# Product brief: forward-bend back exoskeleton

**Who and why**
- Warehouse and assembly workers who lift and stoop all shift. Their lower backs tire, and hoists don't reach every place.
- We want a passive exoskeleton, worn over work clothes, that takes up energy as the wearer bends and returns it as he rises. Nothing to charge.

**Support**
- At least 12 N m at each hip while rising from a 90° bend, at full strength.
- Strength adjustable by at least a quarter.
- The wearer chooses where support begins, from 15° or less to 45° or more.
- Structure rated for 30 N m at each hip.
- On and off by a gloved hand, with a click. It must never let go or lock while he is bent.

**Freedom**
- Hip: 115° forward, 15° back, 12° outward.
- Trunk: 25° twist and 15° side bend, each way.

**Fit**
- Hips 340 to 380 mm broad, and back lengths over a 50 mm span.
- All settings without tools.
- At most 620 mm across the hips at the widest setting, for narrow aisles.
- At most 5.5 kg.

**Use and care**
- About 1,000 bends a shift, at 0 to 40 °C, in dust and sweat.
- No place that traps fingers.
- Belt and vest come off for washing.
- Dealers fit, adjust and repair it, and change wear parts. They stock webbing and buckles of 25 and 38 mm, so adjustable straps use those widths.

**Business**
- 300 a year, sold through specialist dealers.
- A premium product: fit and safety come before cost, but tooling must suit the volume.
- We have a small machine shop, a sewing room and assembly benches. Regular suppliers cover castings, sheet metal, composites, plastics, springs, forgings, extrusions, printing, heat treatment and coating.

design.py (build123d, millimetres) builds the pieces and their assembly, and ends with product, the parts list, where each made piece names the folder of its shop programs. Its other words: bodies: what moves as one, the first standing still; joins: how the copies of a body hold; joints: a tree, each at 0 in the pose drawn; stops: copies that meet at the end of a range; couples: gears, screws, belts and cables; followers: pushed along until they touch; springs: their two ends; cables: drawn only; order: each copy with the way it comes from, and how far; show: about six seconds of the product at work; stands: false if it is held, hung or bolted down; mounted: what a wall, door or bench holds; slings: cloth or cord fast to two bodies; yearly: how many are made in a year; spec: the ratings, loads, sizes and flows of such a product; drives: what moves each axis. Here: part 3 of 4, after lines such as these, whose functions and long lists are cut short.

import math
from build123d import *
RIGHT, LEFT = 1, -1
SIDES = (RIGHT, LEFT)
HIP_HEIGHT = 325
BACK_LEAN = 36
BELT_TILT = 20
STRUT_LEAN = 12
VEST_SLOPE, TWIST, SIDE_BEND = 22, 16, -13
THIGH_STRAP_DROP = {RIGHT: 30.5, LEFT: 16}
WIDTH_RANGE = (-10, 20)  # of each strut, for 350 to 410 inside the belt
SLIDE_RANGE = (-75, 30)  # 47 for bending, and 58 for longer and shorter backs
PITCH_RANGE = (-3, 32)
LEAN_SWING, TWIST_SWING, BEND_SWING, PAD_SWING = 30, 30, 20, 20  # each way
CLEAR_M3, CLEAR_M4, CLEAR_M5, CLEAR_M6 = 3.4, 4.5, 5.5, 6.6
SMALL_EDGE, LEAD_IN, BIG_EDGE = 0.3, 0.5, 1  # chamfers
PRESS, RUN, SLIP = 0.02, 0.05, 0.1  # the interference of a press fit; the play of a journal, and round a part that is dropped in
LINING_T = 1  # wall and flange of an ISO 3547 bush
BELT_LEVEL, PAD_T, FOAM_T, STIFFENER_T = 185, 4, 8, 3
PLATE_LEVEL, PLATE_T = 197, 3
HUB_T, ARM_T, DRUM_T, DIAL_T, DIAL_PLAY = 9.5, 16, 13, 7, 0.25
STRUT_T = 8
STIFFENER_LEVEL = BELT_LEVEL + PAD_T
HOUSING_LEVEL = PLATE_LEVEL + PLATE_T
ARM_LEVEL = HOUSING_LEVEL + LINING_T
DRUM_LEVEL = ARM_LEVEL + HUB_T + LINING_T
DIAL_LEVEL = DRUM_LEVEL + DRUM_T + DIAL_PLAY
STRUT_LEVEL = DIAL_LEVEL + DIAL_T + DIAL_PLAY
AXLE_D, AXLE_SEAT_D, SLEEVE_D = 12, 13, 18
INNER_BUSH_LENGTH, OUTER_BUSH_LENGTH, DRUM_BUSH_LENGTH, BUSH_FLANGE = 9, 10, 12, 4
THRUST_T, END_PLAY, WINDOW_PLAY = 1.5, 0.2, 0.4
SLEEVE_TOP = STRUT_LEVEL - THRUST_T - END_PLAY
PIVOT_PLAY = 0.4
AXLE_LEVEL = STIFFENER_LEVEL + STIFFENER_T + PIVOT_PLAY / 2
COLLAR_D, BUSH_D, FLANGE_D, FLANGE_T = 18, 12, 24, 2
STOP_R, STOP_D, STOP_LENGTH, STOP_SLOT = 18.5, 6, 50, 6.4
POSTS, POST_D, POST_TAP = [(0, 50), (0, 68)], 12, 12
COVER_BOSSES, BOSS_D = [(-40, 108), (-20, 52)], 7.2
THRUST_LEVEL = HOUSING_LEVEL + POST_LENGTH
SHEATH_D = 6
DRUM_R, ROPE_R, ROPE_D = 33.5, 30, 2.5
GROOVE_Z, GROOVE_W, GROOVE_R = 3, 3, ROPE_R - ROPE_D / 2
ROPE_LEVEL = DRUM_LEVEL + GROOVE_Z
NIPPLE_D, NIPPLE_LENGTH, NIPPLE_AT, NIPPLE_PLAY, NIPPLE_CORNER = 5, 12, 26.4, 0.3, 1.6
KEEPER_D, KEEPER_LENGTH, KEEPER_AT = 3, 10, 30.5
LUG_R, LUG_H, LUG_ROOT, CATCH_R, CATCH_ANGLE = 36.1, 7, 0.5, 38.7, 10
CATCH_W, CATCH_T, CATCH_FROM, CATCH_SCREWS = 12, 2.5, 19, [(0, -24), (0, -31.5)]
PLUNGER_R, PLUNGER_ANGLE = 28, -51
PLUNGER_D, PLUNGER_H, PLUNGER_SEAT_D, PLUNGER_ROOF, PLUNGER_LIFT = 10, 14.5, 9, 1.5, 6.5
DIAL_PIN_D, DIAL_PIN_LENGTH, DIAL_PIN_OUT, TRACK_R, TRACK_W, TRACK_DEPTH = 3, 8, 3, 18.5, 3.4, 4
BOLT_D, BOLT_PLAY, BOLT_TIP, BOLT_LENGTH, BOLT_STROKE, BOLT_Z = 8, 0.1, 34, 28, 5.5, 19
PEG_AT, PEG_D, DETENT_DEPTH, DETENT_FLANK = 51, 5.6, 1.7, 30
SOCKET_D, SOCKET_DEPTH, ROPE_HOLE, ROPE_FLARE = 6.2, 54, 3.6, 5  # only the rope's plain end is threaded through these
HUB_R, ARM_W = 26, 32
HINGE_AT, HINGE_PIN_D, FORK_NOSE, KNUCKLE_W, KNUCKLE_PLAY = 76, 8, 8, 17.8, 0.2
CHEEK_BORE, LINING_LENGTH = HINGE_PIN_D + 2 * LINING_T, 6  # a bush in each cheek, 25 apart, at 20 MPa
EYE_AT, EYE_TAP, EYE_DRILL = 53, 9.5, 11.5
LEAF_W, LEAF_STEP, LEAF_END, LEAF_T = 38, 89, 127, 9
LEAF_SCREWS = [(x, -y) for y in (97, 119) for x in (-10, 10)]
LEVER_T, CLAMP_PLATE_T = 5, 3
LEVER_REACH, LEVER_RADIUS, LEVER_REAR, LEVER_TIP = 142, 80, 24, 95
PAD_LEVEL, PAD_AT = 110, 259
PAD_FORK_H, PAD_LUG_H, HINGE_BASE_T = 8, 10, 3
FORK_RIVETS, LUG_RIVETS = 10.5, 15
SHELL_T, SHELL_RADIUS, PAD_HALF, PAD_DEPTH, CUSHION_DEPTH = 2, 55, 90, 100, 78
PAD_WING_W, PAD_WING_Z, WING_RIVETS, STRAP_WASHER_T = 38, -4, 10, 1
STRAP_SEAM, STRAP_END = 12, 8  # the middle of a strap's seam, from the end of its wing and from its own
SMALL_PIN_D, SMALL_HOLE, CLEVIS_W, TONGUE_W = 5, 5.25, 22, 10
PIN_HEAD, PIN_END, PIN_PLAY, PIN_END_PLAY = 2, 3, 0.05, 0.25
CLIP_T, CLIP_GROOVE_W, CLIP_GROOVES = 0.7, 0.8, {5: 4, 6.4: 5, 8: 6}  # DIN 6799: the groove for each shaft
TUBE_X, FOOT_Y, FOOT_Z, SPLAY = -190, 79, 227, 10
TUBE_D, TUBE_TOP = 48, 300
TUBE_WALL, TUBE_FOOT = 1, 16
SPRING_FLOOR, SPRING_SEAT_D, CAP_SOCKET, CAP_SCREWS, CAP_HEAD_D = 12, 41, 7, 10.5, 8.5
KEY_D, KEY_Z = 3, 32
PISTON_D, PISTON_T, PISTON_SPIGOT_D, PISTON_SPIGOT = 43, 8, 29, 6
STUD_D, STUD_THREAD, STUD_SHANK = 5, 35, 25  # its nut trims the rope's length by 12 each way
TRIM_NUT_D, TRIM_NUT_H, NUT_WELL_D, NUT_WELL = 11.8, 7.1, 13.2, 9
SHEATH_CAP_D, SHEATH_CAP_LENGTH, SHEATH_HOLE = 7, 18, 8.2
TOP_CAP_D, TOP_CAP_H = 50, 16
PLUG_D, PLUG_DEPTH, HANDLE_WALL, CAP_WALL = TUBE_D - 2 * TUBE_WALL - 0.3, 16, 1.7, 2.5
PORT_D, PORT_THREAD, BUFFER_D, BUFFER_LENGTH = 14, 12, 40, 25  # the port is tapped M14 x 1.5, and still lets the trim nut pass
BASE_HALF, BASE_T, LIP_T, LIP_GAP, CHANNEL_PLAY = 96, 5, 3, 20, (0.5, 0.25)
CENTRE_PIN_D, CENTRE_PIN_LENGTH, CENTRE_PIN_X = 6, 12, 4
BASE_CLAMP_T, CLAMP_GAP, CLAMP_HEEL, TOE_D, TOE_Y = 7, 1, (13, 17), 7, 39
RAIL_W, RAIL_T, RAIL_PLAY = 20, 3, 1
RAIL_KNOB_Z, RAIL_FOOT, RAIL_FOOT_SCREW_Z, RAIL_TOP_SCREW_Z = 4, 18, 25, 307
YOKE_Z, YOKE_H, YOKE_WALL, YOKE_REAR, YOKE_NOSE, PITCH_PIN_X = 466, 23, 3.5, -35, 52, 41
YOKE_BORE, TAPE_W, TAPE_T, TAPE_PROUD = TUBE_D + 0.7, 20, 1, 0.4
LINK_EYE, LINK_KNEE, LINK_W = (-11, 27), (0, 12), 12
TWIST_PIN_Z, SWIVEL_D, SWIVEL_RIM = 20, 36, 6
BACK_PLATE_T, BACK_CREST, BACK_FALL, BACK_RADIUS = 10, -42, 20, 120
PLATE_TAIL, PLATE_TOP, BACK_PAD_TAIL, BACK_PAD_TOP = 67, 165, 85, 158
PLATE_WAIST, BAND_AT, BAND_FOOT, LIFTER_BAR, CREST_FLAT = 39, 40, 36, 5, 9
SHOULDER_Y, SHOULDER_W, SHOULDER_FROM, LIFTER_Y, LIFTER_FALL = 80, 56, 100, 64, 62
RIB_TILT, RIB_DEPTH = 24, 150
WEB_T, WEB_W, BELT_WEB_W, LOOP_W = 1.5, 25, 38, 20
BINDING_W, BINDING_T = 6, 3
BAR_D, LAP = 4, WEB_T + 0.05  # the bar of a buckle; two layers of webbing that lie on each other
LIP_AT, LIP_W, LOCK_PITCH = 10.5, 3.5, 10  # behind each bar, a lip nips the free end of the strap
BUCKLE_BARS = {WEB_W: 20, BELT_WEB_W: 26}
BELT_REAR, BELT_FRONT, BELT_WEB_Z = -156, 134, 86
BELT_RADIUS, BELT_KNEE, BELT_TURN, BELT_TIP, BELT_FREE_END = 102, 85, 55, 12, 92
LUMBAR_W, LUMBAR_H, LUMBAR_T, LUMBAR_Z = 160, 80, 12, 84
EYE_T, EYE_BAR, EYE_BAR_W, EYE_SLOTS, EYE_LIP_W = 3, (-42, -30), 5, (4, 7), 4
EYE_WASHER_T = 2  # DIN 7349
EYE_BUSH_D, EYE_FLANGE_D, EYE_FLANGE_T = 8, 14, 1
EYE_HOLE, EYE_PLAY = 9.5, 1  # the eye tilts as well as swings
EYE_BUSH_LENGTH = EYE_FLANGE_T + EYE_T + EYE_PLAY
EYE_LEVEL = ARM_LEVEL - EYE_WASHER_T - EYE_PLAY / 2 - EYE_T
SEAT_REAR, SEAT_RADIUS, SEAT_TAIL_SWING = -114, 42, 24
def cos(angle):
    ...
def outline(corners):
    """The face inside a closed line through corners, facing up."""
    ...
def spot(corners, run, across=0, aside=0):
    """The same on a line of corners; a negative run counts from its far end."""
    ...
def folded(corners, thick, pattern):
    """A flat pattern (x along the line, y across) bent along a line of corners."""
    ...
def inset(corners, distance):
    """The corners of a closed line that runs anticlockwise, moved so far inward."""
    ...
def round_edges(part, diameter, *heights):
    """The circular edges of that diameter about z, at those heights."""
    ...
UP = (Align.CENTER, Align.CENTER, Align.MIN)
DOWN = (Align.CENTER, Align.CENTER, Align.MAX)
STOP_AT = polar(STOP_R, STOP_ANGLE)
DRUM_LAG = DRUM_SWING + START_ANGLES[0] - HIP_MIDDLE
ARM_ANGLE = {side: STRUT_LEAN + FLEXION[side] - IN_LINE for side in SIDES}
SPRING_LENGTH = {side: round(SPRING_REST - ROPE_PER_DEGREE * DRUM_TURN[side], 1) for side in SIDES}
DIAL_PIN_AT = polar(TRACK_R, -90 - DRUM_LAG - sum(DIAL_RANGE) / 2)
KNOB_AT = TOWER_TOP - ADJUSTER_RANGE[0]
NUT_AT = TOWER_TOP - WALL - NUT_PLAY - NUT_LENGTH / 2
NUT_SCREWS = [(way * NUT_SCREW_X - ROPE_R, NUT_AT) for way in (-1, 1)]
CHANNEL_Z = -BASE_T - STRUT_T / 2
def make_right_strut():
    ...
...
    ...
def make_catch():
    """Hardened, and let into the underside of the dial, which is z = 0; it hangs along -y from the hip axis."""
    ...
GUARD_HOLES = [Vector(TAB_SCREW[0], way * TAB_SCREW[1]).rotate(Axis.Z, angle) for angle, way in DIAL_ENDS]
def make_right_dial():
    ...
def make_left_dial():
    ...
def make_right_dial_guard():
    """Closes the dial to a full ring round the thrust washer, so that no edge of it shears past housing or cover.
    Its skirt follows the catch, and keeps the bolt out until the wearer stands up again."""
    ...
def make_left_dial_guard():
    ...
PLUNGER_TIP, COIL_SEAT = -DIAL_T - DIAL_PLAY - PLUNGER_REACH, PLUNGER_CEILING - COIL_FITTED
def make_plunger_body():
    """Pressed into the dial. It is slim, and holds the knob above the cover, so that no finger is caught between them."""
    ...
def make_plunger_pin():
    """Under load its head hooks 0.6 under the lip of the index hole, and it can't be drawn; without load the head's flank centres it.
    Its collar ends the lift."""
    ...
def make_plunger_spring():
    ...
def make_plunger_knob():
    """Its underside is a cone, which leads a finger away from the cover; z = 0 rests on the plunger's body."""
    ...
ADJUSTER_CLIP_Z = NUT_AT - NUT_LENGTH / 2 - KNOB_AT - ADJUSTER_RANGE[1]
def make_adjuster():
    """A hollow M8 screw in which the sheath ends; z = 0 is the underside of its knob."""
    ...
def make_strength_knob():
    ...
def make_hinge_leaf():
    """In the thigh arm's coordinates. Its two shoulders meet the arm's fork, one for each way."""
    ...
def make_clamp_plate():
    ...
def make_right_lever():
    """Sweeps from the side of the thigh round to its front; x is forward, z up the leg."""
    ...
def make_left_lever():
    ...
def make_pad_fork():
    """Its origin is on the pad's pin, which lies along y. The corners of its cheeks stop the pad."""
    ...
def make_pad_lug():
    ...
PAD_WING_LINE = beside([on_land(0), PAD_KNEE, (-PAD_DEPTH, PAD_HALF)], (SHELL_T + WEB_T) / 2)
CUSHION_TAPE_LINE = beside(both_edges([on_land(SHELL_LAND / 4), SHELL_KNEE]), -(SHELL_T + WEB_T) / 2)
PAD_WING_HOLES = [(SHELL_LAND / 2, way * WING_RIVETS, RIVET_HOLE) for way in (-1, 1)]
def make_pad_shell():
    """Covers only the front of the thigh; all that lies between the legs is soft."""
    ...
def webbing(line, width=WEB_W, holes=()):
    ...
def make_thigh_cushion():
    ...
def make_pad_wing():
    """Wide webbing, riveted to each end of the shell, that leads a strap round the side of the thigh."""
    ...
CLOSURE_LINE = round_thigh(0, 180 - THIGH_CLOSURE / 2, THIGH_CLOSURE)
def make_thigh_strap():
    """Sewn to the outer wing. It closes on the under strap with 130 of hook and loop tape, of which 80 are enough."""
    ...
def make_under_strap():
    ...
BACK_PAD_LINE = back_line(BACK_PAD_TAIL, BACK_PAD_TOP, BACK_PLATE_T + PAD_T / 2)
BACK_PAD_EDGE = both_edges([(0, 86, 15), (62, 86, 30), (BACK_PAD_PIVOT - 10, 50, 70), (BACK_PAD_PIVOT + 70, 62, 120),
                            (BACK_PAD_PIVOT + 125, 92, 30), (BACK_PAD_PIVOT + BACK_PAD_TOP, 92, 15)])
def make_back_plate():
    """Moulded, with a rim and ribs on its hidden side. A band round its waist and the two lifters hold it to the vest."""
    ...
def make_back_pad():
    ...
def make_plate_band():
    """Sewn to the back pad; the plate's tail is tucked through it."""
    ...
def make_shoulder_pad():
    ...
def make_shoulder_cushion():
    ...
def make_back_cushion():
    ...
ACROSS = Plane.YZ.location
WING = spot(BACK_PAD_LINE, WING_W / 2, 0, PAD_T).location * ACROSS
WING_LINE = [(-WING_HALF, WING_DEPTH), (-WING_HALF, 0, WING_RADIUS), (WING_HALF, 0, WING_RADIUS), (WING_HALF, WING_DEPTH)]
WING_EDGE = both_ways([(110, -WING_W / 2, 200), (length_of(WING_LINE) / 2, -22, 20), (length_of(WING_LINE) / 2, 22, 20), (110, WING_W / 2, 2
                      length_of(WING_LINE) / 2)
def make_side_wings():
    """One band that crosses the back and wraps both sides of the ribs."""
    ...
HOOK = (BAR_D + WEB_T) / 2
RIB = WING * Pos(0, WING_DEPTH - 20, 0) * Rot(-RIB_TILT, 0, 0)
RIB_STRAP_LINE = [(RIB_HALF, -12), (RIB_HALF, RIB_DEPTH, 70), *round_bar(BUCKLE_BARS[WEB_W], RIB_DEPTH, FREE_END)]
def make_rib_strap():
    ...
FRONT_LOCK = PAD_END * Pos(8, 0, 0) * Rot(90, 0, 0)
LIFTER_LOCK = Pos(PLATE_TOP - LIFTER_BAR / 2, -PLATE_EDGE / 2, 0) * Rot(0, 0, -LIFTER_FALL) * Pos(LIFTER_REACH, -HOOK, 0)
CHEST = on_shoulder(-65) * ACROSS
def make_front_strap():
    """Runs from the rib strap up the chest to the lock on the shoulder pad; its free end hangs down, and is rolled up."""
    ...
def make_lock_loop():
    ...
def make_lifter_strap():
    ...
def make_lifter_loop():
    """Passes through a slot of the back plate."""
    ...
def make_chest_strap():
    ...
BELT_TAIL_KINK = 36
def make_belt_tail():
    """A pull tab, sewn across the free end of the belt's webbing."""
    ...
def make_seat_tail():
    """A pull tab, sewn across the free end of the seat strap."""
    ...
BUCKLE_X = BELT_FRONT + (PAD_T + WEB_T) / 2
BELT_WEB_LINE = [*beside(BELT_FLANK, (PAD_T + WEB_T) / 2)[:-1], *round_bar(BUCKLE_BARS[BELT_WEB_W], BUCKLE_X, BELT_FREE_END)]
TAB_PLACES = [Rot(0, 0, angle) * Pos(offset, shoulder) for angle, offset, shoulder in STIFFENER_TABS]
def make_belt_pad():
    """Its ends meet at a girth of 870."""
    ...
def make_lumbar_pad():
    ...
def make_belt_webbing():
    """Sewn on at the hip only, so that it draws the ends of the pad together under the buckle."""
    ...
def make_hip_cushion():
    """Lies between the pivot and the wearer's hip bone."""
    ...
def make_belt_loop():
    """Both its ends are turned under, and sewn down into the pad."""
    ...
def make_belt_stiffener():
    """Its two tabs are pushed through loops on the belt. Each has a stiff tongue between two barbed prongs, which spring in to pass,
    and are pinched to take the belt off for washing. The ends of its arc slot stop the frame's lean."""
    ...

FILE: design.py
def make_eye_bush():
    """z = 0 is the outer face of its flange."""
    with BuildPart() as bush:
        Cylinder(EYE_FLANGE_D / 2, EYE_FLANGE_T, align=DOWN)
        Cylinder(EYE_BUSH_D / 2, EYE_BUSH_LENGTH, align=DOWN)
        chamfer(round_edges(bush, EYE_FLANGE_D, 0) + round_edges(bush, EYE_BUSH_D, -EYE_BUSH_LENGTH), SMALL_EDGE)
        Hole(CLEAR_M5 / 2)
    return bush.part


def make_strap_eye():
    """A ladder lock for one end of the seat strap. It hangs loose on its bush to follow the strap; its origin is on the bush."""
    x, y = EYE_BAR
    rear = x - EYE_BAR_W / 2 - EYE_SLOTS[1] - EYE_LIP_W
    with BuildPart() as eye:
        extrude(outline([(2, 12.5, 8), (x + 10, y + 19, 6), (rear, y + 19, 4), (rear, y - 19, 4), (x + 12, y - 19, 4), (x + 17, y + 6, 8), (11.5, -3, 8)]), EYE_T)
        Hole(EYE_HOLE / 2)
        with BuildSketch():
            for way, width in zip((1, -1), EYE_SLOTS):
                with Locations((x + way * (EYE_BAR_W + width) / 2, y)):
                    RectangleRounded(width, WEB_W + 6, 1)
        extrude(amount=EYE_T, mode=Mode.SUBTRACT)
    return eye.part


EYE_POINTS = {side: polar(EYE_AT, ARM_ANGLE[side] - 90) for side in SIDES}
SEAT_HOOK = (EYE_T + WEB_T + LAP) / 2
SEAT_HALF = EYE_LEVEL - WEB_T / 2 - LAP
SEAT_Z = sum(y for x, y in EYE_POINTS.values()) / 2 + EYE_BAR[1]
SEAT_FREE_END = {RIGHT: [(SEAT_REAR + SEAT_RADIUS, -SEAT_HALF - LAP)],
                 LEFT: [(SEAT_REAR - LAP, SEAT_HALF + LAP, SEAT_RADIUS + LAP), (SEAT_REAR - LAP, SEAT_HALF - 2 * SEAT_RADIUS)]}


def seat_end(side):
    """From its free end under the lip, round the bar, and back to the seat."""
    bar, inner = EYE_POINTS[side][0] + EYE_BAR[0], -side * SEAT_HALF
    lap, outer, turn, slot = inner - side * LAP, inner - side * 2 * SEAT_HOOK, bar + EYE_BAR_W / 2 + SEAT_HOOK - 1, bar - EYE_BAR_W / 2
    return [*SEAT_FREE_END[side][::-1], (slot - EYE_SLOTS[1] + 1.5, lap, 2.5), (slot - 1.5, outer, 2.5), (turn, outer, SEAT_HOOK), (turn, inner, SEAT_HOOK),
            (SEAT_REAR, inner, SEAT_RADIUS)]


SEAT_LINE = seat_end(LEFT) + seat_end(RIGHT)[::-1]


def make_seat_strap():
    """Passes under the seat and keeps the hip units from riding up. It is reeved through both eyes, and pulled tight by a free end."""
    return webbing(SEAT_LINE)


# Bought parts


def button_screw(d, length):
    """ISO 7380"""
    with BuildPart() as screw:
        with BuildSketch(Plane.XZ):
            with BuildLine():
                Polyline((0.4 * d, 0.55 * d), (0, 0.55 * d), (0, -length), (d / 2, -length), (d / 2, 0), (0.95 * d, 0), (0.95 * d, 0.08 * d))
                RadiusArc((0.95 * d, 0.08 * d), (0.4 * d, 0.55 * d), -1.1 * d)
            make_face()
        revolve(axis=Axis.Z)
        with BuildSketch(Plane.XY.offset(0.55 * d)):
            RegularPolygon(0.3 * d, 6, major_radius=False)
        extrude(amount=-0.35 * d, mode=Mode.SUBTRACT)
    return screw.part


def countersunk_screw(d, length):
    """ISO 10642"""
    with BuildPart() as screw:
        Cylinder(d / 2, length, align=DOWN)
        Cone(d / 2, 1.12 * d, 0.62 * d, align=DOWN)
        with BuildSketch():
            RegularPolygon(0.3 * d, 6, major_radius=False)
        extrude(amount=-0.4 * d, mode=Mode.SUBTRACT)
    return screw.part


def cap_screw(d, length):
    """ISO 4762"""
    with BuildPart() as screw:
        Cylinder(d / 2, length, align=DOWN)
        Cylinder(0.75 * d + 0.5, d, align=UP)
        with BuildSketch(Plane.XY.offset(d)):
            RegularPolygon(0.4 * d, 6, major_radius=False)
        extrude(amount=-0.55 * d, mode=Mode.SUBTRACT)
    return screw.part


def set_screw(d, length):
    """ISO 4026"""
    with BuildPart() as screw:
        Cylinder(d / 2, length, align=DOWN)
        chamfer(screw.edges().sort_by(Axis.Z)[0], 0.12 * d)
        with BuildSketch():
            RegularPolygon(0.25 * d, 6, major_radius=False)
        extrude(amount=-0.4 * d, mode=Mode.SUBTRACT)
    return screw.part


def tapping_screw(length):
    """Pan head, 3.5 mm, for plastics"""
    with BuildPart() as screw:
        Cylinder(3.3, 2.9, align=UP)
        fillet(screw.edges().sort_by(Axis.Z)[-1], 1.2)
        Cylinder(1.75, length - 2.8, align=DOWN)
        with Locations((0, 0, -length)):
            Cone(0.35, 1.75, 2.8, align=UP)
    return screw.part


def solid_rivet(grip):
    with BuildPart() as rivet:
        with BuildSketch(Plane.XZ):
            with BuildLine():
                Polyline((3.5, 0), (2, 0), (2, -grip), (3.5, -grip))
                TangentArc((0, -grip - 2.4), (3.5, -grip), tangent=(1, 0))
                Line((0, -grip - 2.4), (0, 2.4))
                TangentArc((0, 2.4), (3.5, 0), tangent=(1, 0))
            make_face()
        revolve(axis=Axis.Z)
    return rivet.part


def e_clip(groove, outside):
    """DIN 6799"""
    with BuildPart() as clip:
        with BuildSketch():
            Circle(outside / 2)
            Circle(groove / 2, mode=Mode.SUBTRACT)
            Rectangle(outside, 0.8 * groove, align=(Align.MIN, Align.CENTER), mode=Mode.SUBTRACT)
        extrude(amount=CLIP_T)
    return clip.part


def heat_insert(d, length):
    with BuildPart() as insert:
        Cylinder(d / 2 + 0.5, length, align=DOWN)
        Hole(d / 2)
    return insert.part


def plain_pin(d, length):
    with BuildPart() as pin:
        Cylinder(d / 2, length, align=UP)
        chamfer(pin.edges().filter_by(GeomType.CIRCLE), d / 10)
    return pin.part


def lined_bush(bore, length, flange=0):
    """ISO 3547; z = 0 is the outer face of its flange."""
    with BuildPart() as bush:
        Cylinder(bore / 2 + LINING_T + PRESS, length, align=UP)
        if flange:
            Cylinder(bore / 2 + flange, LINING_T, align=UP)
        Hole(bore / 2)
    return bush.part


def port_plug():
    """DIN 908, M14 x 1.5; it stops the rope's end if the rope breaks."""
    with BuildPart() as plug:
        Cylinder(9.5, 3, align=UP)
        Cylinder(PORT_D / 2, PORT_THREAD, align=DOWN)
        chamfer(round_edges(plug, PORT_D, -PORT_THREAD), BIG_EDGE)
        with BuildSketch(Plane.XY.offset(3)):
            RegularPolygon(3, 6, major_radius=False)
        extrude(amount=-7, mode=Mode.SUBTRACT)
    return plug.part


def sheath_cap():
    with BuildPart() as cap:
        Cylinder(SHEATH_CAP_D / 2, SHEATH_CAP_LENGTH, align=DOWN)
        with Locations(Pos(0, 0, -SHEATH_CAP_LENGTH) * Rot(180, 0, 0)):
            CounterBoreHole(ROPE_HOLE / 2, SHEATH_D / 2 + 0.05, SHEATH_CAP_LENGTH - 1)
    return cap.part


def slide_tape():
    with BuildPart() as tape:
        with BuildSketch():
            SlotCenterToCenter(YOKE_SPREAD, YOKE_BORE + 2 * TAPE_T)
            SlotCenterToCenter(YOKE_SPREAD, YOKE_BORE, mode=Mode.SUBTRACT)
        extrude(amount=TAPE_W / 2, both=True)
    return tape.part


def rope_stud():
    """Swaged on the rope's upper end; z = 0 is its slotted top."""
    with BuildPart() as end:
        Cylinder(STUD_D / 2, STUD_THREAD + STUD_SHANK, align=DOWN)
        chamfer(round_edges(end, STUD_D, 0), LEAD_IN)
        Box(0.8, STUD_D, 1.6, align=DOWN, mode=Mode.SUBTRACT)
        with Locations((0, 0, -STUD_THREAD)):
            Cylinder(ROPE_D / 2, STUD_SHANK, align=DOWN, mode=Mode.SUBTRACT)
    return end.part


def trim_nut():
    """DIN 6926, M5"""
    with BuildPart() as nut:
        Cylinder(TRIM_NUT_D / 2, 1, align=UP)
        with BuildSketch():
            RegularPolygon(4, 6, major_radius=False)
        extrude(amount=5)
        Cylinder(3.8, TRIM_NUT_H, align=UP)
        Hole(STUD_D / 2)
    return nut.part


DETENT_BALL_D, DETENT_FACE, DETENT_LENGTH = 2.4, BOLT_D / 2 + 0.1, 12
DETENT_BALL_AT = BOLT_R - DETENT_DEPTH + DETENT_BALL_D / 2 / cos(DETENT_FLANK)


def detent_body():
    """GN 615.1 spring plunger, M5 x 12; z runs out from the bolt's axis."""
    with BuildPart() as body:
        with Locations((0, 0, DETENT_FACE)):
            Cylinder(2.5, DETENT_LENGTH, align=UP)
            Cylinder(DETENT_BALL_D / 2 + 0.03, 6, align=UP, mode=Mode.SUBTRACT)
    return body.part


def detent_ball():
    """The plunger's round nose"""
    with BuildPart() as ball:
        with BuildSketch(Plane.XZ):
            with Locations((0, 1.5)):
                SlotCenterToCenter(3, DETENT_BALL_D, rotation=90)
            split(bisect_by=Plane.YZ)
        revolve(axis=Axis.Z)
    return ball.part


RAIL_KNOB_STUD = 20


def rail_knob():
    """Fluted knob with an M6 stud"""
    with BuildPart() as knob:
        with Locations((0, 0, 5)):
            Cylinder(19, 11, align=UP)
        fillet(knob.edges().sort_by(Axis.Z)[-1], 5)
        with PolarLocations(22, 8):
            Hole(4.5, 20)
        Cylinder(7, 5, align=UP)
        Cylinder(3, RAIL_KNOB_STUD, align=DOWN)
    return knob.part


def gripping_bars(bar):
    """The bar that a strap turns round, and the lip behind it, seen edge on."""
    with BuildSketch(mode=Mode.PRIVATE) as sketch:
        with Locations((bar, HOOK)):
            Circle(BAR_D / 2)
        with Locations((bar + LIP_AT, LAP + WEB_T / 2)):
            RectangleRounded(LIP_W, LIP_W, 0.5, align=(Align.MIN, Align.MIN))
    return sketch.sketch


def buckle(width):
    """Side-release buckle, shut, that adjusts at both ends; the webbing comes along x at z = 0."""
    bar, half = BUCKLE_BARS[width], width / 2 + 4.5
    with BuildPart() as body:
        with BuildSketch(Plane.XY.offset(-WEB_T / 2)):
            RectangleRounded(2 * (bar + LIP_AT + LIP_W), 2 * half, 2)
            with GridLocations(2 * bar + 10, 0, 2, 1):
                Rectangle(20, width + 1.5, mode=Mode.SUBTRACT)
            with GridLocations(0, 2 * half + 14, 1, 2):
                Circle(11, mode=Mode.SUBTRACT)
        extrude(amount=8.5)
        with Locations((bar - 10, 0, 7.25)):
            Box(0.8, 2 * half, 1, align=UP, mode=Mode.SUBTRACT)
        with BuildSketch(Plane.XZ):
            add(gripping_bars(bar))
            mirror(about=Plane.YZ)
        extrude(amount=width / 2 + 1.5, both=True)
    return body.part


def ladder_lock():
    """The webbing comes along x at y = 0; the first bar is at x = 0."""
    with BuildPart() as lock:
        with BuildSketch():
            with Locations((-BAR_D, HOOK)):
                RectangleRounded(LOCK_PITCH + LIP_AT + LIP_W + BAR_D + 1, 2 * HOOK + WEB_T, 2, align=(Align.MIN, Align.CENTER))
        extrude(amount=WEB_W / 2 + 3.5, both=True)
        Box(100, 20, WEB_W + 1.5, mode=Mode.SUBTRACT)
        with BuildSketch():
            add(gripping_bars(LOCK_PITCH))
            with Locations((0, HOOK)):
                Circle(BAR_D / 2)
        extrude(amount=WEB_W / 2 + 1.5, both=True)
    return lock.part


def binding(line, edge):
    with BuildPart() as tape:
        add(folded(line, BINDING_T, edge))
        add(folded(line, PAD_T, inset(edge, BINDING_W)), mode=Mode.SUBTRACT)
    return tape.part


def strap_ring(width, length):
    """A keeper round webbing that runs along x at z = 0."""
    with BuildPart() as ring:
        with BuildSketch(Plane.YZ):
            RectangleRounded(width + 7, WEB_T + 4, 1.5)
            Rectangle(width + 0.6, WEB_T, mode=Mode.SUBTRACT)
        extrude(amount=length / 2, both=True)
    return ring.part


# Where everything stands

FLIP = Rot(180, 0, 0)
HIP = Pos(0, 0, HIP_HEIGHT)
BACK = HIP * Rot(0, BACK_LEAN, 0)
FEET = BACK * Pos(TUBE_X, 0, FOOT_Z)
RAIL, CLAMP = FEET * REAR_FACE.location, FEET * CLAMP_FACE.location
RAIL_KNOB = CLAMP * Pos(0, RAIL_KNOB_Z, BASE_CLAMP_T)
STRUTS = BACK * Plane((0, 0, 0), x_dir=(0, -1, 0), z_dir=(-1, 0, 0)).location
YOKE = BACK * Pos(TUBE_X, 0, YOKE_Z)

PITCH_PIN = YOKE * Pos(PITCH_PIN_X, 0, 0)
LINK = PITCH_PIN * Rot(0, -BACK_LEAN - VEST_SLOPE, 0) * Pos(-LINK_EYE[0], 0, -LINK_EYE[1])
SWIVEL = LINK * Rot(TWIST, 0, 0) * Pos(0, 0, -TWIST_PIN_Z)
VEST = SWIVEL * Rot(0, 0, SIDE_BEND) * Rot(90, 0, 0)
BELT = HIP * Rot(0, BELT_TILT, 0)
BELT_FRONT_PLANE = BELT * Pos(0, 0, BELT_WEB_Z) * Rot(0, 0, -90)
TUBE = {side: FEET * tube_place(side) for side in SIDES}
OUTWARD_TUBE = {side: TUBE[side] * Rot(0, 0, 90 - 90 * side) for side in SIDES}
THIGH = {side: HIP * Rot(0, -ARM_ANGLE[side], 0) for side in SIDES}
PAD = {side: THIGH[side] * Pos(LEVER_REACH - LEVER_T / 2 - PAD_FORK_H, -side * PAD_LEVEL, -PAD_AT) for side in SIDES}
PISTON = {side: TUBE[side] * Pos(0, 0, SPRING_FLOOR + SPRING_LENGTH[side]) for side in SIDES}
TRIM_NUT = {side: PISTON[side] * Pos(0, 0, PISTON_T - NUT_WELL) for side in SIDES}
STUD = {side: TRIM_NUT[side] * Pos(0, 0, (TRIM_NUT_H + STUD_THREAD) / 2) for side in SIDES}
THIGH_STRAP = {side: PAD[side] * Pos(STRAP_SEAM - PAD_DEPTH, 0, PAD_WING_Z) * Rot(0, -THIGH_STRAP_DROP[side], 0) * Rot(90 - 90 * side, 0, 0) for side in SIDES}
PAD_WINGS = [PAD[side] * Pos(0, 0, PAD_WING_Z) * Rot(turn, 0, 0) for side in SIDES for turn in (0, 180)]
STRAP_WASHERS = [wing * spot(PAD_WING_LINE, run, across, WEB_T / 2).location for wing in PAD_WINGS for run, across, _ in PAD_WING_HOLES]


def at_hip(side, angle, level, x=0, y=0):
    """A place on one hip, turned forward by angle, with z pointing outward."""
    return HIP * Rot(0, -angle, 0) * Pos(x, -side * level, y) * Rot(90, 90 - 90 * side, 0)


def on_housing(level, points=((0, 0),)):
    return [at_hip(side, STRUT_LEAN, level, *point) for side in SIDES for point in points]


def plate_at(side, angle, level, thick, x=0, y=0):
    """A flat piece that lies the same way round on both hips."""
    return at_hip(RIGHT, angle, level if side == RIGHT else -level - thick, x, y)


ARM = {side: at_hip(side, ARM_ANGLE[side], ARM_LEVEL) for side in SIDES}
DRUM = {side: at_hip(side, ARM_ANGLE[side] - DRUM_LAG, DRUM_LEVEL) for side in SIDES}
DIAL = {side: at_hip(side, ARM_ANGLE[side], DIAL_LEVEL) for side in SIDES}
NIPPLE = {side: DRUM[side] * Pos(-side * (NIPPLE_LENGTH / 2 + NIPPLE_PLAY), -NIPPLE_AT, GROOVE_Z) * Rot(0, side * 90, 0) for side in SIDES}
CATCH = {side: DIAL[side] * Rot(0, 0, side * CATCH_ANGLE) for side in SIDES}
PLUNGER = {side: at_hip(side, ARM_ANGLE[side], DIAL_LEVEL + DIAL_T, *polar(PLUNGER_R, PLUNGER_ANGLE)) for side in SIDES}
ADJUSTER = {side: at_hip(side, STRUT_LEAN, ROPE_LEVEL, -ROPE_R, KNOB_AT) * Rot(-90, 0, 0) for side in SIDES}
EYE = {side: at_hip(side, 0, ARM_LEVEL - EYE_WASHER_T, *EYE_POINTS[side]) for side in SIDES}
EYE_FLANGE = Pos(0, 0, -EYE_BUSH_LENGTH) * FLIP
HINGE_PIN = {side: ARM[side] * HINGE_AXIS.location * Rot(90 + 90 * side, 0, 0) * Pos(0, 0, ARM_W / 2) for side in SIDES}
LININGS = [ARM[side] * HINGE_AXIS.location * turn * Pos(0, 0, ARM_W / 2 - LEAD_IN - LINING_LENGTH) for side in SIDES for turn in (Location(), FLIP)]
LINK_PINS = [place * Pos(0, 0, CLEVIS_W / 2) for place in (PAD[RIGHT] * Rot(90, 0, 0), PAD[LEFT] * Rot(-90, 0, 0), PITCH_PIN * Rot(90, 0, 0), LINK * Rot(0, 90, 0))]
BUSHES = [place * FLIP for place in on_housing(STIFFENER_LEVEL - FLANGE_T - PIVOT_PLAY / 2)] + [SWIVEL * Pos(0, 0, -STIFFENER_T - FLANGE_T) * FLIP]
RAIL_TOP_SCREW = FEET * REAR_FACE.location * Pos(0, RAIL_TOP_SCREW_Z, RAIL_T)
TURNED_ROUND = [Rot(0, 0, 0), Rot(0, 180, 0)]
SEAT = HIP * Pos(0, 0, SEAT_Z)
BELT_LOOPS = [at_hip(RIGHT, -BELT_TILT, side * STIFFENER_LEVEL) * tab * Pos(0, LOOP_W / 2) * Rot(side * 90, 0, 0) for side in SIDES for tab in TAB_PLACES]
PLATE_BAND = spot(BACK_PAD_LINE, BACK_PAD_TAIL - BAND_AT, 0, -PAD_T / 2).location * ACROSS * Rot(0, 0, 180)


def both(places, offset=Location()):
    return [places[side] * offset for side in SIDES]


def copies(piece, places):
    return [place * piece for place in places]


def on_shoulders(place=Location(), spread=SHOULDER_Y):
    return [VEST * Pos(0, 0, side * spread) * place for side in SIDES]


def rivets(x, z):
    return [PAD[side] * Pos(x, 0, end * z) * Rot(0, 90, 0) for side in SIDES for end in (-1, 1)]


if __name__ == "__main__":
    assembly = Compound(children=[
        STRUTS * make_right_strut(),  # Right strut-1
        STRUTS * make_left_strut(),  # Left strut-1
        FEET * make_base_block(),  # Base block-1
        FEET * Pos(CENTRE_PIN_X, 0, -CENTRE_PIN_LENGTH) * plain_pin(CENTRE_PIN_D, CENTRE_PIN_LENGTH),  # Centre pin-1
        CLAMP * make_base_clamp(),  # Base clamp-1
        RAIL * make_guide_rail(),  # Guide rail-1
        RAIL_KNOB * rail_knob(),  # Rail knob-1
        RAIL * Pos(0, RAIL_FOOT_SCREW_Z, RAIL_T) * button_screw(5, 12),  # Rail screw-1
        RAIL_TOP_SCREW * tapping_screw(13),  # Rail top screw-1
        *copies(make_tube_cap(), both(OUTWARD_TUBE)),  # Tube cap
        *copies(cap_screw(5, 16), [FEET * Pos(x, y, -BASE_T) * FLIP for x, y in INNER_CAP_SCREWS]),  # Cap screw
        *copies(countersunk_screw(5, 16), [FEET * Pos(x, y, -BASE_T) * FLIP for x, y in OUTER_CAP_SCREWS]),  # Base screw
        *copies(set_screw(KEY_D, KEY_D), both(OUTWARD_TUBE, TUBE_KEY)),  # Tube key
        *copies(sheath_cap(), both(TUBE, Pos(0, 0, CAP_SOCKET))),  # Sheath cap
        *copies(button_screw(SHEATH_SCREW_D, SHEATH_SCREW_LENGTH), [FEET * place for place in SHEATH_SCREWS]),  # Sheath screw
        *copies(make_spring_tube(), both(OUTWARD_TUBE)),  # Spring tube
        *copies(make_liner(), both(TUBE, Pos(0, 0, TUBE_FOOT))),  # Liner
        TUBE[RIGHT] * Pos(0, 0, SPRING_FLOOR) * make_right_spring(),  # Right spring-1
        TUBE[LEFT] * Pos(0, 0, SPRING_FLOOR) * make_left_spring(),  # Left spring-1
        *copies(make_piston(), both(PISTON)),  # Piston
        *copies(rope_stud(), both(STUD)),  # Rope stud
        *copies(trim_nut(), both(TRIM_NUT)),  # Trim nut
        FEET * make_handle(),  # Handle-1
        *copies(sleeve(BUFFER_D, PORT_D + 1, BUFFER_LENGTH), both(TUBE, Pos(0, 0, TUBE_TOP - PLUG_DEPTH - BUFFER_LENGTH))),  # Buffer
        *copies(port_plug(), both(TUBE, Pos(0, 0, TUBE_TOP + TOP_CAP_H))),  # Port plug
        *copies(tapping_screw(9.5), [TUBE[side] * place for side in SIDES for place in TUBE_SCREWS]),  # Tube screw
        YOKE * make_yoke(),  # Yoke-1
        *copies(slide_tape(), [YOKE * YOKE_EYES[side] for side in SIDES]),  # Slide tape
        YOKE * YOKE_BACK.location * heat_insert(5, 6),  # Yoke insert-1
        YOKE * YOKE_BACK.location * make_stop_screw(),  # Stop screw-1
        LINK * make_link(),  # Link-1
        SWIVEL * make_swivel(),  # Swivel-1
        SWIVEL * Pos(0, 0, PIVOT_PLAY) * FLIP * heat_insert(6, 8),  # Swivel insert-1
        *copies(make_link_pin(), LINK_PINS),  # Link pin
        *copies(e_clip(4, 9), [place * Pos(0, 0, -CLEVIS_W - PIN_END_PLAY - CLIP_GROOVE_W) for place in LINK_PINS]),  # Link clip
        *copies(make_pivot_bush(), BUSHES),  # Pivot bush
        *copies(countersunk_screw(6, 12), BUSHES),  # Pivot screw
        *copies(make_hip_plate(), [plate_at(side, STRUT_LEAN, PLATE_LEVEL, PLATE_T) for side in SIDES]),  # Hip plate
        *copies(make_axle(), on_housing(AXLE_LEVEL)),  # Axle
        *copies(countersunk_screw(6, 16), on_housing(STRUT_LEVEL + STRUT_T)),  # Axle screw
        *copies(plain_pin(STOP_D, STOP_LENGTH), on_housing(STIFFENER_LEVEL + 0.5, [STOP_AT])),  # Stop pin
        *copies(make_post(), on_housing(HOUSING_LEVEL, POSTS)),  # Post
        *copies(button_screw(5, 12), [place * FLIP for place in on_housing(PLATE_LEVEL, POSTS)]),  # Plate screw
        *copies(countersunk_screw(5, 20), on_housing(STRUT_LEVEL + STRUT_T, POSTS)),  # Strut screw
        *copies(lined_bush(AXLE_D, INNER_BUSH_LENGTH, BUSH_FLANGE), on_housing(HOUSING_LEVEL)),  # Inner arm bush
        *copies(lined_bush(AXLE_D, OUTER_BUSH_LENGTH), on_housing(SLEEVE_TOP - LEAD_IN - OUTER_BUSH_LENGTH)),  # Outer arm bush
        *copies(lined_bush(SLEEVE_D, DRUM_BUSH_LENGTH, BUSH_FLANGE), on_housing(DRUM_LEVEL - LINING_T)),  # Drum bush
        *copies(make_thrust_washer(), [plate_at(side, STRUT_LEAN, STRUT_LEVEL - THRUST_T, THRUST_T) for side in SIDES]),  # Thrust washer
        at_hip(RIGHT, STRUT_LEAN, HOUSING_LEVEL) * make_right_housing(),  # Right housing-1
        at_hip(LEFT, STRUT_LEAN, HOUSING_LEVEL) * make_left_housing(),  # Left housing-1
        at_hip(RIGHT, STRUT_LEAN, STRUT_LEVEL) * make_right_cover(),  # Right cover-1
        at_hip(LEFT, STRUT_LEAN, STRUT_LEVEL) * make_left_cover(),  # Left cover-1
        *copies(tapping_screw(13), [place * FLIP for place in on_housing(PLATE_LEVEL, COVER_BOSSES)]),  # Cover screw
        *copies(make_adjuster_nut(), on_housing(HOUSING_LEVEL, [(-ROPE_R, NUT_AT)])),  # Adjuster nut
        *copies(make_thrust_plate(), [plate_at(side, STRUT_LEAN, THRUST_LEVEL, PLATE_T) for side in SIDES]),  # Thrust plate
        *copies(button_screw(4, 10), [place * FLIP for place in on_housing(PLATE_LEVEL, NUT_SCREWS)]),  # Inner nut screw
        *copies(button_screw(4, 10), on_housing(STRUT_LEVEL, NUT_SCREWS)),  # Outer nut screw
        *copies(make_adjuster(), both(ADJUSTER)),  # Adjuster
        *copies(make_strength_knob(), both(ADJUSTER)),  # Strength knob
        *copies(e_clip(5, 11), both(ADJUSTER, Pos(0, 0, ADJUSTER_CLIP_Z - CLIP_T) * Rot(0, 0, -90))),  # Adjuster clip
        *copies(make_drum(), both(DRUM)),  # Drum
        *copies(sleeve(NIPPLE_D, ROPE_D, NIPPLE_LENGTH), both(NIPPLE)),  # Rope nipple
        *copies(set_screw(KEEPER_D, KEEPER_LENGTH), both(DRUM, Pos(0, -KEEPER_AT, NIPPLE_PLAY) * FLIP)),  # Rope keeper
        DIAL[RIGHT] * make_right_dial(),  # Right dial-1
        DIAL[LEFT] * make_left_dial(),  # Left dial-1
        DIAL[RIGHT] * make_right_dial_guard(),  # Right dial guard-1
        DIAL[LEFT] * make_left_dial_guard(),  # Left dial guard-1
        *copies(countersunk_screw(3, 6), [DIAL[side] * Pos(side * hole.X, hole.Y) * FLIP for side in SIDES for hole in GUARD_HOLES]),  # Guard screw
        *copies(plain_pin(DIAL_PIN_D, DIAL_PIN_LENGTH), [at_hip(side, ARM_ANGLE[side], DIAL_LEVEL - DIAL_PIN_OUT, *DIAL_PIN_AT) for side in SIDES]),  # Dial pin
        *copies(make_catch(), both(CATCH)),  # Catch
        *copies(countersunk_screw(3, 6), [CATCH[side] * Pos(x, y) * FLIP for side in SIDES for x, y in CATCH_SCREWS]),  # Catch screw
        *copies(make_plunger_body(), both(PLUNGER)),  # Plunger body
        *copies(make_plunger_pin(), both(PLUNGER)),  # Plunger pin
        *copies(make_plunger_spring(), both(PLUNGER, Pos(0, 0, COIL_SEAT))),  # Plunger spring
        *copies(make_plunger_knob(), both(PLUNGER, Pos(0, 0, PLUNGER_H))),  # Plunger knob
        *copies(make_thigh_arm(), both(ARM)),  # Thigh arm
        *copies(make_bolt(), both(ARM, BOLT_AXIS.location)),  # Bolt
        *copies(make_slider(), both(ARM)),  # Slider
        *copies(cap_screw(3, 12), both(ARM, Pos(0, -PEG_AT, SLIDER_SCREW_Z))),  # Slider screw
        *copies(detent_body(), both(ARM, DETENT_AXIS.location)),  # Detent body
        *copies(detent_ball(), both(ARM, DETENT_AXIS.location * Pos(0, 0, DETENT_BALL_AT))),  # Detent ball
        *copies(make_strap_eye(), [plate_at(side, 0, EYE_LEVEL, EYE_T, *EYE_POINTS[side]) for side in SIDES]),  # Strap eye
        *copies(sleeve(15, 5.3, EYE_WASHER_T), both(EYE)),  # Eye washer
        *copies(make_eye_bush(), both(EYE, EYE_FLANGE)),  # Eye bush
        *copies(button_screw(5, 14), both(EYE, EYE_FLANGE)),  # Eye screw
        *copies(make_hinge_pin(), both(HINGE_PIN)),  # Hinge pin
        *copies(e_clip(6, 12), both(HINGE_PIN, Pos(0, 0, -ARM_W - PIN_END_PLAY - CLIP_GROOVE_W))),  # Hinge clip
        *copies(make_hinge_leaf(), both(ARM)),  # Hinge leaf
        *copies(lined_bush(HINGE_PIN_D, LINING_LENGTH), LININGS),  # Hinge bush
        THIGH[RIGHT] * make_right_lever(),  # Right lever-1
        THIGH[LEFT] * make_left_lever(),  # Left lever-1
        *copies(make_clamp_plate(), both(ARM, Pos(0, 0, LEAF_T + LEVER_T))),  # Clamp plate
        *copies(button_screw(4, 16), [ARM[side] * Pos(x, y, LEAF_T + LEVER_T + CLAMP_PLATE_T) for side in SIDES for x, y in LEAF_SCREWS]),  # Lever screw
        *copies(make_pad_fork(), both(PAD)),  # Pad fork
        *copies(solid_rivet(LEVER_T + HINGE_BASE_T), rivets(PAD_FORK_H + LEVER_T, FORK_RIVETS)),  # Fork rivet
        *copies(make_pad_lug(), both(PAD)),  # Pad lug
        *copies(solid_rivet(SHELL_T + HINGE_BASE_T), rivets(HINGE_BASE_T - PAD_LUG_H, LUG_RIVETS)),  # Lug rivet
        *copies(make_pad_shell(), both(PAD)),  # Pad shell
        *copies(make_pad_wing(), PAD_WINGS),  # Pad wing
        *copies(make_thigh_cushion(), both(PAD)),  # Thigh cushion
        *copies(webbing(CUSHION_TAPE_LINE, LOOP_W), both(PAD)),  # Cushion tape
        *copies(make_thigh_strap(), both(THIGH_STRAP)),  # Thigh strap
        *copies(make_under_strap(), both(THIGH_STRAP)),  # Under strap
        *copies(webbing(CLOSURE_LINE), both(THIGH_STRAP)),  # Closure tape
        *copies(sleeve(12, 4.3, STRAP_WASHER_T), STRAP_WASHERS),  # Strap washer
        *copies(solid_rivet(SHELL_T + WEB_T + STRAP_WASHER_T), [place * Pos(0, 0, STRAP_WASHER_T) for place in STRAP_WASHERS]),  # Strap rivet
        SEAT * make_seat_strap(),  # Seat strap-1
        SEAT * Pos(SEAT_REAR + SEAT_RADIUS + WEB_W / 3, -SEAT_HALF - LAP - WEB_T, WEB_W / 4) * Rot(0, 90 - SEAT_TAIL_SWING, 0) * make_seat_tail(),  # Seat tail-1
        *copies(make_belt_stiffener(), [plate_at(side, -BELT_TILT, STIFFENER_LEVEL, STIFFENER_T) for side in SIDES]),  # Belt stiffener
        BELT * make_belt_pad(),  # Belt pad-1
        *copies(make_belt_loop(), BELT_LOOPS),  # Belt loop
        *copies(make_hip_cushion(), [at_hip(side, -BELT_TILT, BELT_LEVEL - FOAM_T) for side in SIDES]),  # Hip cushion
        BELT * Plane((BELT_REAR + PAD_T / 2, 0, LUMBAR_Z), x_dir=(0, 1, 0), z_dir=(1, 0, 0)).location * make_lumbar_pad(),  # Lumbar pad-1
        *copies(make_belt_webbing(), [BELT_FRONT_PLANE * turn for turn in TURNED_ROUND]),  # Belt webbing
        BELT_FRONT_PLANE * Pos(0, BUCKLE_X, 0) * Rot(-90, 0, 0) * buckle(BELT_WEB_W),  # Belt buckle-1
        *copies(strap_ring(BELT_WEB_W, 6), [BELT_FRONT_PLANE * turn * spot(BELT_WEB_LINE, 37).location for turn in TURNED_ROUND]),  # Belt keeper
        BELT * Pos(BUCKLE_X + LAP + WEB_T, BELT_WEB_W / 2 - BELT_FREE_END, BELT_WEB_Z - 28) * Rot(90, 0, 0) * Rot(0, 0, BELT_TAIL_KINK - 90) * make_belt_tail(),  # Belt tail-1
        VEST * make_back_plate(),  # Back plate-1
        VEST * make_back_pad(),  # Back pad-1
        VEST * binding(BACK_PAD_LINE, BACK_PAD_EDGE),  # Back binding-1
        VEST * PLATE_BAND * make_plate_band(),  # Plate band-1
        *copies(make_shoulder_pad(), on_shoulders()),  # Shoulder pad
        *copies(make_shoulder_cushion(), on_shoulders()),  # Shoulder cushion
        VEST * Pos(0, -BACK_PLATE_T - PAD_T, 0) * Rot(90, 0, 0) * make_back_cushion(),  # Back cushion-1
        VEST * WING * make_side_wings(),  # Side wings-1
        VEST * WING * binding(WING_LINE, WING_EDGE),  # Wing binding-1
        *copies(make_rib_strap(), [VEST * RIB * turn for turn in TURNED_ROUND]),  # Rib strap
        *copies(strap_ring(WEB_W, 7), [VEST * RIB * turn * spot(RIB_STRAP_LINE, 42).location for turn in TURNED_ROUND]),  # Rib keeper
        *copies(make_lock_loop(), on_shoulders(FRONT_LOCK)),  # Lock loop
        *copies(make_front_strap(), on_shoulders(FRONT_LOCK)),  # Front strap
        *copies(make_lifter_loop(), on_shoulders(LIFTER_LOCK, LIFTER_Y)),  # Lifter loop
        *copies(make_lifter_strap(), on_shoulders(LIFTER_LOCK, LIFTER_Y)),  # Lifter strap
        *copies(ladder_lock(), on_shoulders(FRONT_LOCK) + on_shoulders(LIFTER_LOCK, LIFTER_Y)),  # Ladder lock
        *copies(make_chest_strap(), [VEST * CHEST * turn for turn in TURNED_ROUND]),  # Chest strap
        *copies(buckle(WEB_W), [VEST * place * Rot(-90, 0, 0) for place in (RIB * Pos(0, RIB_DEPTH, 0), CHEST)]),  # Buckle
    ])


def point(place, x=0, y=0, z=0):
    return [round(v, 3) for v in (place * Pos(x, y, z)).position]


def way(place, x=0, y=0, z=1):
    return [round(v, 6) for v in ((place * Pos(x, y, z)).position - place.position).normalized()]


def names(piece, side, count=1):
    """The copies of a piece on one side; those of the right come first."""
    return [f"{piece}-{k + 1 + count * (side == LEFT)}" for k in range(count)]


def one(piece, side):
    """The copy on one side; a piece that is made for each hand is named in lower case."""
    return names(piece, side)[0] if piece[0].isupper() else f"{HAND[side].title()} {piece}-1"


def ones(side, *pieces):
    return [one(piece, side) for piece in pieces]


def pair(*pieces):
    return [one(piece, side) for piece in pieces for side in SIDES]


def lifter_lock(side):
    return f"Ladder lock-{3 + (side == LEFT)}"


def put(what, direction=None, travel=60):
    step = {"put": [what] if isinstance(what, str) else what}
    return step | {"from": direction, "travel": travel} if direction else step


def threaded(*what):
    return {"put": list(what), "in_place": "threaded"}


def along(what, cloth):
    return {"put": [what], "along": cloth}


def made(name, material, finish):
    return {"folder": name.lower().replace(" ", "_"), "material": material, "finish": finish}


def bought(name, finish, material, grams, **more):
    return {"bought": name, "finish": finish, "material": material, "grams": grams, **more}


def stud(d, pitch, start, end, male=True):
    return [{"male": male, "d": d, "pitch": pitch, "from": [0, 0, start], "to": [0, 0, end]}]


def joint(name, kind, on, moves, place, axis, span, **more):
    return {"name": name, "type": kind, "on": on, "moves": moves, "at": point(place), "axis": axis, "range": list(span), **more}


def worn(*words):
    """An axis that runs free."""
    return joint(*words, holds_by="load")


HAND = {RIGHT: "right", LEFT: "left"}
AL_6061, AL_7075 = "aluminium 6061-T6", "aluminium 7075-T6"
STAINLESS, ACETAL = "stainless steel 303", "acetal (POM)"
GREY, STEEL_GREY, SLATE, DARK, BLUE = (f"{colour} anodised aluminium" for colour in ("#777d92", "#626980", "#4d5876", "#1d2027", "#1238c8"))
BLACK, BLUE_PLASTIC, CLOTH, BRIGHT = "#1b1e25 plastic", "#1550e0 plastic", "#14161c fabric", "stainless steel"
DETENT_UNIT = "spring plunger GN 615.1, M5 x 12, 5 to 13 N, with its spring"

MADE = [
    (AL_6061, STEEL_GREY, ["Spring tube", "Guide rail"]),
    (AL_6061, SLATE, ["Right lever", "Left lever"]),
    (AL_6061, GREY, ["Right strut", "Left strut", "Clamp plate"]),
    (AL_6061, DARK, ["Base block", "Base clamp", "Tube cap", "Hip plate", "Thrust plate", "Strap eye", "Link"]),
    (AL_6061, BLUE, ["Stop screw", "Strength knob", "Plunger knob"]),
    (AL_7075, DARK, ["Drum", "Thigh arm", "Hinge leaf", "Adjuster nut"]),
    (AL_7075, BLUE, ["Right dial", "Left dial"]),
    (AL_7075, "aluminium", ["Post"]),
    (STAINLESS, BRIGHT, ["Axle", "Pivot bush", "Eye bush", "Adjuster", "Plunger body", "Hinge pin", "Link pin"]),
    ("stainless steel 420", BRIGHT, ["Bolt", "Catch", "Plunger pin"]),
    ("stainless steel 304", BRIGHT, ["Plunger spring"]),
    ("spring steel", "blackened steel", ["Right spring", "Left spring"]),  # EN 10270-1 DH, shot-peened and set
    ("PA12", BLACK, ["Handle", "Yoke", "Swivel", "Right housing", "Left housing", "Right cover", "Left cover", "Right dial guard", "Left dial guard",
                     "Pad fork", "Pad lug"]),
    ("PA12", BLUE_PLASTIC, ["Slider"]),
    (ACETAL, "white plastic", ["Piston"]),
    (ACETAL, BLACK, ["Belt stiffener", "Thrust washer"]),
    ("HDPE", "black plastic", ["Liner"]),
    ("ABS", BLACK, ["Pad shell"]),
    ("PA6-GF30", "#2a2f3a plastic", ["Back plate"]),
    ("foam", CLOTH, ["Thigh cushion", "Lumbar pad", "Hip cushion", "Back cushion", "Shoulder cushion"]),
    ("fabric", CLOTH, ["Belt pad", "Back pad", "Shoulder pad", "Side wings"]),
    ("fabric", CLOTH, ["Pad wing", "Thigh strap", "Under strap", "Seat strap", "Seat tail", "Belt webbing", "Belt tail", "Belt loop", "Plate band",
                       "Rib strap", "Front strap", "Lock loop", "Lifter strap", "Lifter loop", "Chest strap"]),
]
# The machine screws are A2-70; they, the stop screw, the plungers' knobs and the detents go in with medium thread locker.
# The bolts, their detent grooves, the dials' bores, the plungers and the adjusters' threads and sockets are packed with PTFE grease.
STANDARD = {
    "ISO4762 M5x16": ["Cap screw"], "ISO4762 M3x12": ["Slider screw"], "ISO4026 M3x3": ["Tube key"], "ISO4026 M3x10": ["Rope keeper"],
    "ISO7380 M5x12": ["Rail screw", "Plate screw"], "ISO7380 M5x14": ["Eye screw"], "ISO7380 M4x10": ["Inner nut screw", "Outer nut screw"],
    "ISO10642 M6x12": ["Pivot screw"], "ISO10642 M6x16": ["Axle screw"], "ISO10642 M5x16": ["Base screw"], "ISO10642 M5x20": ["Strut screw"],
    "ISO10642 M3x6": ["Catch screw", "Guard screw"],
    "TAPPING 3.5x13": ["Rail top screw", "Cover screw"], "TAPPING 3.5x9.5": ["Tube screw"],
    "INSERT M5x6": ["Yoke insert"], "INSERT M6x8": ["Swivel insert"],
    "DIN6799 4": ["Link clip"], "DIN6799 5": ["Adjuster clip"], "DIN6799 6": ["Hinge clip"],
    "RIVET 4x8": ["Fork rivet"], "RIVET 4x5": ["Lug rivet"], "RIVET 4x4.5": ["Strap rivet"],
    "ISO2338 3x8": ["Dial pin"], "ISO2338 6x12": ["Centre pin"],
}
PIECES = {
    **{name: made(name, material, finish) for material, finish, group in MADE for name in group},
    **{name: {"bought": size} for size, group in STANDARD.items() for name in group},
    **{name: {"bought": size, "finish": BRIGHT} for name, size in (("Sheath screw", "ISO7380 M2.5x16"), ("Lever screw", "ISO7380 M4x16"))},
    **{name: bought(f"{what}, lined with PTFE", "bronze", "phosphor bronze", grams) for name, what, grams in (
        ("Inner arm bush", "flanged wrapped bush ISO 3547, 12 x 14 x 9", 3.8), ("Outer arm bush", "wrapped bush ISO 3547, 12 x 14 x 10", 3),
        ("Drum bush", "flanged wrapped bush ISO 3547, 18 x 20 x 12", 6.9), ("Hinge bush", "wrapped bush ISO 3547, 8 x 10 x 6", 1.2))},
    "Stop pin": bought("hardened dowel pin ISO 8734, 6 m6 x 50, C1", BRIGHT, "stainless steel 420", 11),
    "Slide tape": bought("PTFE guide tape, 20 x 1", BLACK, "PTFE", 8.4, flexible=True),
    "Rail knob": bought("fluted knob 38 mm with M6 x 20 stud", "#1c1c34 plastic", "PA6", 18, threads=stud(6, 1, 0, -RAIL_KNOB_STUD)),
    "Eye washer": bought("heavy washer DIN 7349, 5.3 x 15 x 2", BRIGHT, "stainless steel 304", 2.4),
    "Strap washer": bought("wide washer ISO 7093, 4.3 x 12 x 1", "blackened steel", "stainless steel 304", 0.8),
    "Sheath cap": bought("metal end cap for 6 mm Bowden sheath", "blackened steel", "brass C260", 1.7),
    "Buffer": bought("bump stop of cellular polyurethane, 40 x 15 x 25", "#d8c890 rubber", "foam", 13),
    "Port plug": bought("hexagon socket screw plug DIN 908, M14 x 1.5", BRIGHT, "stainless steel 304", 17, threads=stud(PORT_D, 1.5, 0, -PORT_THREAD)),
    "Rope stud": bought("swage stud for 2.5 mm wire rope, M5 x 35", BRIGHT, "stainless steel 316", 8, threads=stud(STUD_D, 0.8, 0, -STUD_THREAD)),
    "Trim nut": bought("flanged lock nut DIN 6926, M5", BRIGHT, "stainless steel 304", 2, threads=stud(STUD_D, 0.8, 0, TRIM_NUT_H, male=False)),
    "Rope nipple": bought("swaged end stop for 2.5 mm wire rope, 5 x 12", BRIGHT, "stainless steel 316", 1.4),
    "Detent body": bought(DETENT_UNIT, BRIGHT, STAINLESS, 1, threads=stud(5, 0.8, DETENT_FACE, DETENT_FACE + DETENT_LENGTH)),
    "Detent ball": bought(DETENT_UNIT, BRIGHT, "stainless steel 420", 0.2),
    "Belt buckle": bought("side-release buckle for 38 mm webbing, adjusting at both ends", BLACK, ACETAL, 21),
    "Buckle": bought("side-release buckle for 25 mm webbing, adjusting at both ends", BLACK, ACETAL, 11),
    "Ladder lock": bought("ladder lock for 25 mm webbing", BLACK, ACETAL, 3.5),
    "Belt keeper": bought("strap loop for 38 mm webbing", BLUE_PLASTIC, ACETAL, 2),
    "Rib keeper": bought("strap loop for 25 mm webbing", BLUE_PLASTIC, ACETAL, 1.5),
    **{name: bought("woven binding tape, 16 mm", CLOTH, "fabric", grams) for name, grams in (("Back binding", 8), ("Wing binding", 10))},
    "Closure tape": bought("hook and loop tape, 25 mm, both halves", CLOTH, "fabric", 2.4),
    "Cushion tape": bought("self-adhesive hook and loop tape, 20 mm, both halves", CLOTH, "fabric", 4),
}

# The chain from the belt across the frame, and up the back

BEND_FORWARD, LEG_FORWARD, TO_THE_LEFT = [0, 1, 0], [0, -1, 0], [0, 1, 0]
BELT_SIDES = {side: [*ones(side, "Belt stiffener", "Hip cushion"), *names("Belt loop", side, 2)] for side in SIDES}
BODIES = {
    "belt": ["Belt pad-1", "Lumbar pad-1", "Belt buckle-1", "Belt tail-1", *pair("Belt webbing", "Belt keeper"), *BELT_SIDES[RIGHT]],
    "left belt": BELT_SIDES[LEFT],
    "frame": ["Base block-1", "Centre pin-1", "Base clamp-1", "Guide rail-1", "Rail screw-1", "Rail top screw-1", "Handle-1"],
    "knob": ["Rail knob-1"],
    "yoke": ["Yoke-1", *pair("Slide tape"), "Yoke insert-1", "Stop screw-1", "Link pin-3", "Link clip-3"],
    "link": ["Link-1"],
    "swivel": ["Swivel-1", "Swivel insert-1", "Link pin-4", "Link clip-4", "Pivot bush-3", "Pivot screw-3"],
    "vest": ["Back plate-1", "Back pad-1", "Back binding-1", "Plate band-1", "Back cushion-1", "Side wings-1", "Wing binding-1", *names("Ladder lock", RIGHT, 4),
             *pair("Shoulder pad", "Shoulder cushion", "Rib strap", "Rib keeper", "Front strap", "Lock loop", "Lifter strap", "Lifter loop", "Chest strap", "Buckle")],
}
JOINS = [
    ["Yoke insert-1", "Yoke-1", "press"], ["Swivel insert-1", "Swivel-1", "press"],  # all inserts are knurled and melted in
    ["Centre pin-1", "Base block-1", "press"],
    ["Lumbar pad-1", "Belt pad-1", "glue"], ["Back cushion-1", "Back pad-1", "glue"],
    ["Back binding-1", "Back pad-1", "sew"], ["Wing binding-1", "Side wings-1", "sew"],
    ["Plate band-1", "Back pad-1", "sew"], ["Side wings-1", "Back pad-1", "sew"],
    ["Belt tail-1", "Belt webbing-1", "sew"], ["Seat tail-1", "Seat strap-1", "sew"],
]
LOOSENED = {"width clamp": 360}
JOINTS = [
    worn("trunk lean", "hinge", "belt", "right frame", HIP, BEND_FORWARD, (-LEAN_SWING, LEAN_SWING)),
    joint("right width", "slide", "right frame", "frame", FEET * Pos(0, -FOOT_Y, CHANNEL_Z), TO_THE_LEFT, WIDTH_RANGE, after=LOOSENED,
          holds_by=["Base clamp-1", "Right strut-1"]),
    joint("left width", "slide", "frame", "left frame", FEET * Pos(0, FOOT_Y, CHANNEL_Z), TO_THE_LEFT, WIDTH_RANGE, after=LOOSENED,
          holds_by=["Base clamp-1", "Left strut-1"]),
    joint("width clamp", "screw", "frame", "knob", RAIL_KNOB, way(RAIL_KNOB), (0, 360 * (RAIL_KNOB_STUD - BASE_CLAMP_T)), pitch=1, comes_out=True),
    worn("left lean", "hinge", "left frame", "left belt", HIP, LEG_FORWARD, (-LEAN_SWING, LEAN_SWING)),  # the same axis, at the soft belt's other end
    worn("spine slide", "slide", "frame", "yoke", YOKE, way(YOKE), SLIDE_RANGE),
    worn("spine pitch", "hinge", "yoke", "link", PITCH_PIN, LEG_FORWARD, PITCH_RANGE),
    worn("trunk twist", "hinge", "link", "swivel", LINK, way(LINK, 1, 0, 0), (-TWIST_SWING - TWIST, TWIST_SWING - TWIST)),
    worn("side bend", "hinge", "swivel", "vest", SWIVEL, way(SWIVEL), (-BEND_SWING - SIDE_BEND, BEND_SWING - SIDE_BEND)),
]
STOP_PAIRS = {
    "trunk lean": ["Stop pin-1", "Belt stiffener-1"], "left lean": ["Stop pin-2", "Belt stiffener-2"],
    "spine slide": ["Stop screw-1", "Guide rail-1"], "spine pitch": ["Link-1", "Yoke-1"],
    "trunk twist": ["Link-1", "Swivel-1"], "side bend": ["Swivel-1", "Back plate-1"],
}
STOPS, COUPLES, FOLLOWERS, SPRINGS, CABLES = [], [], [], [], []
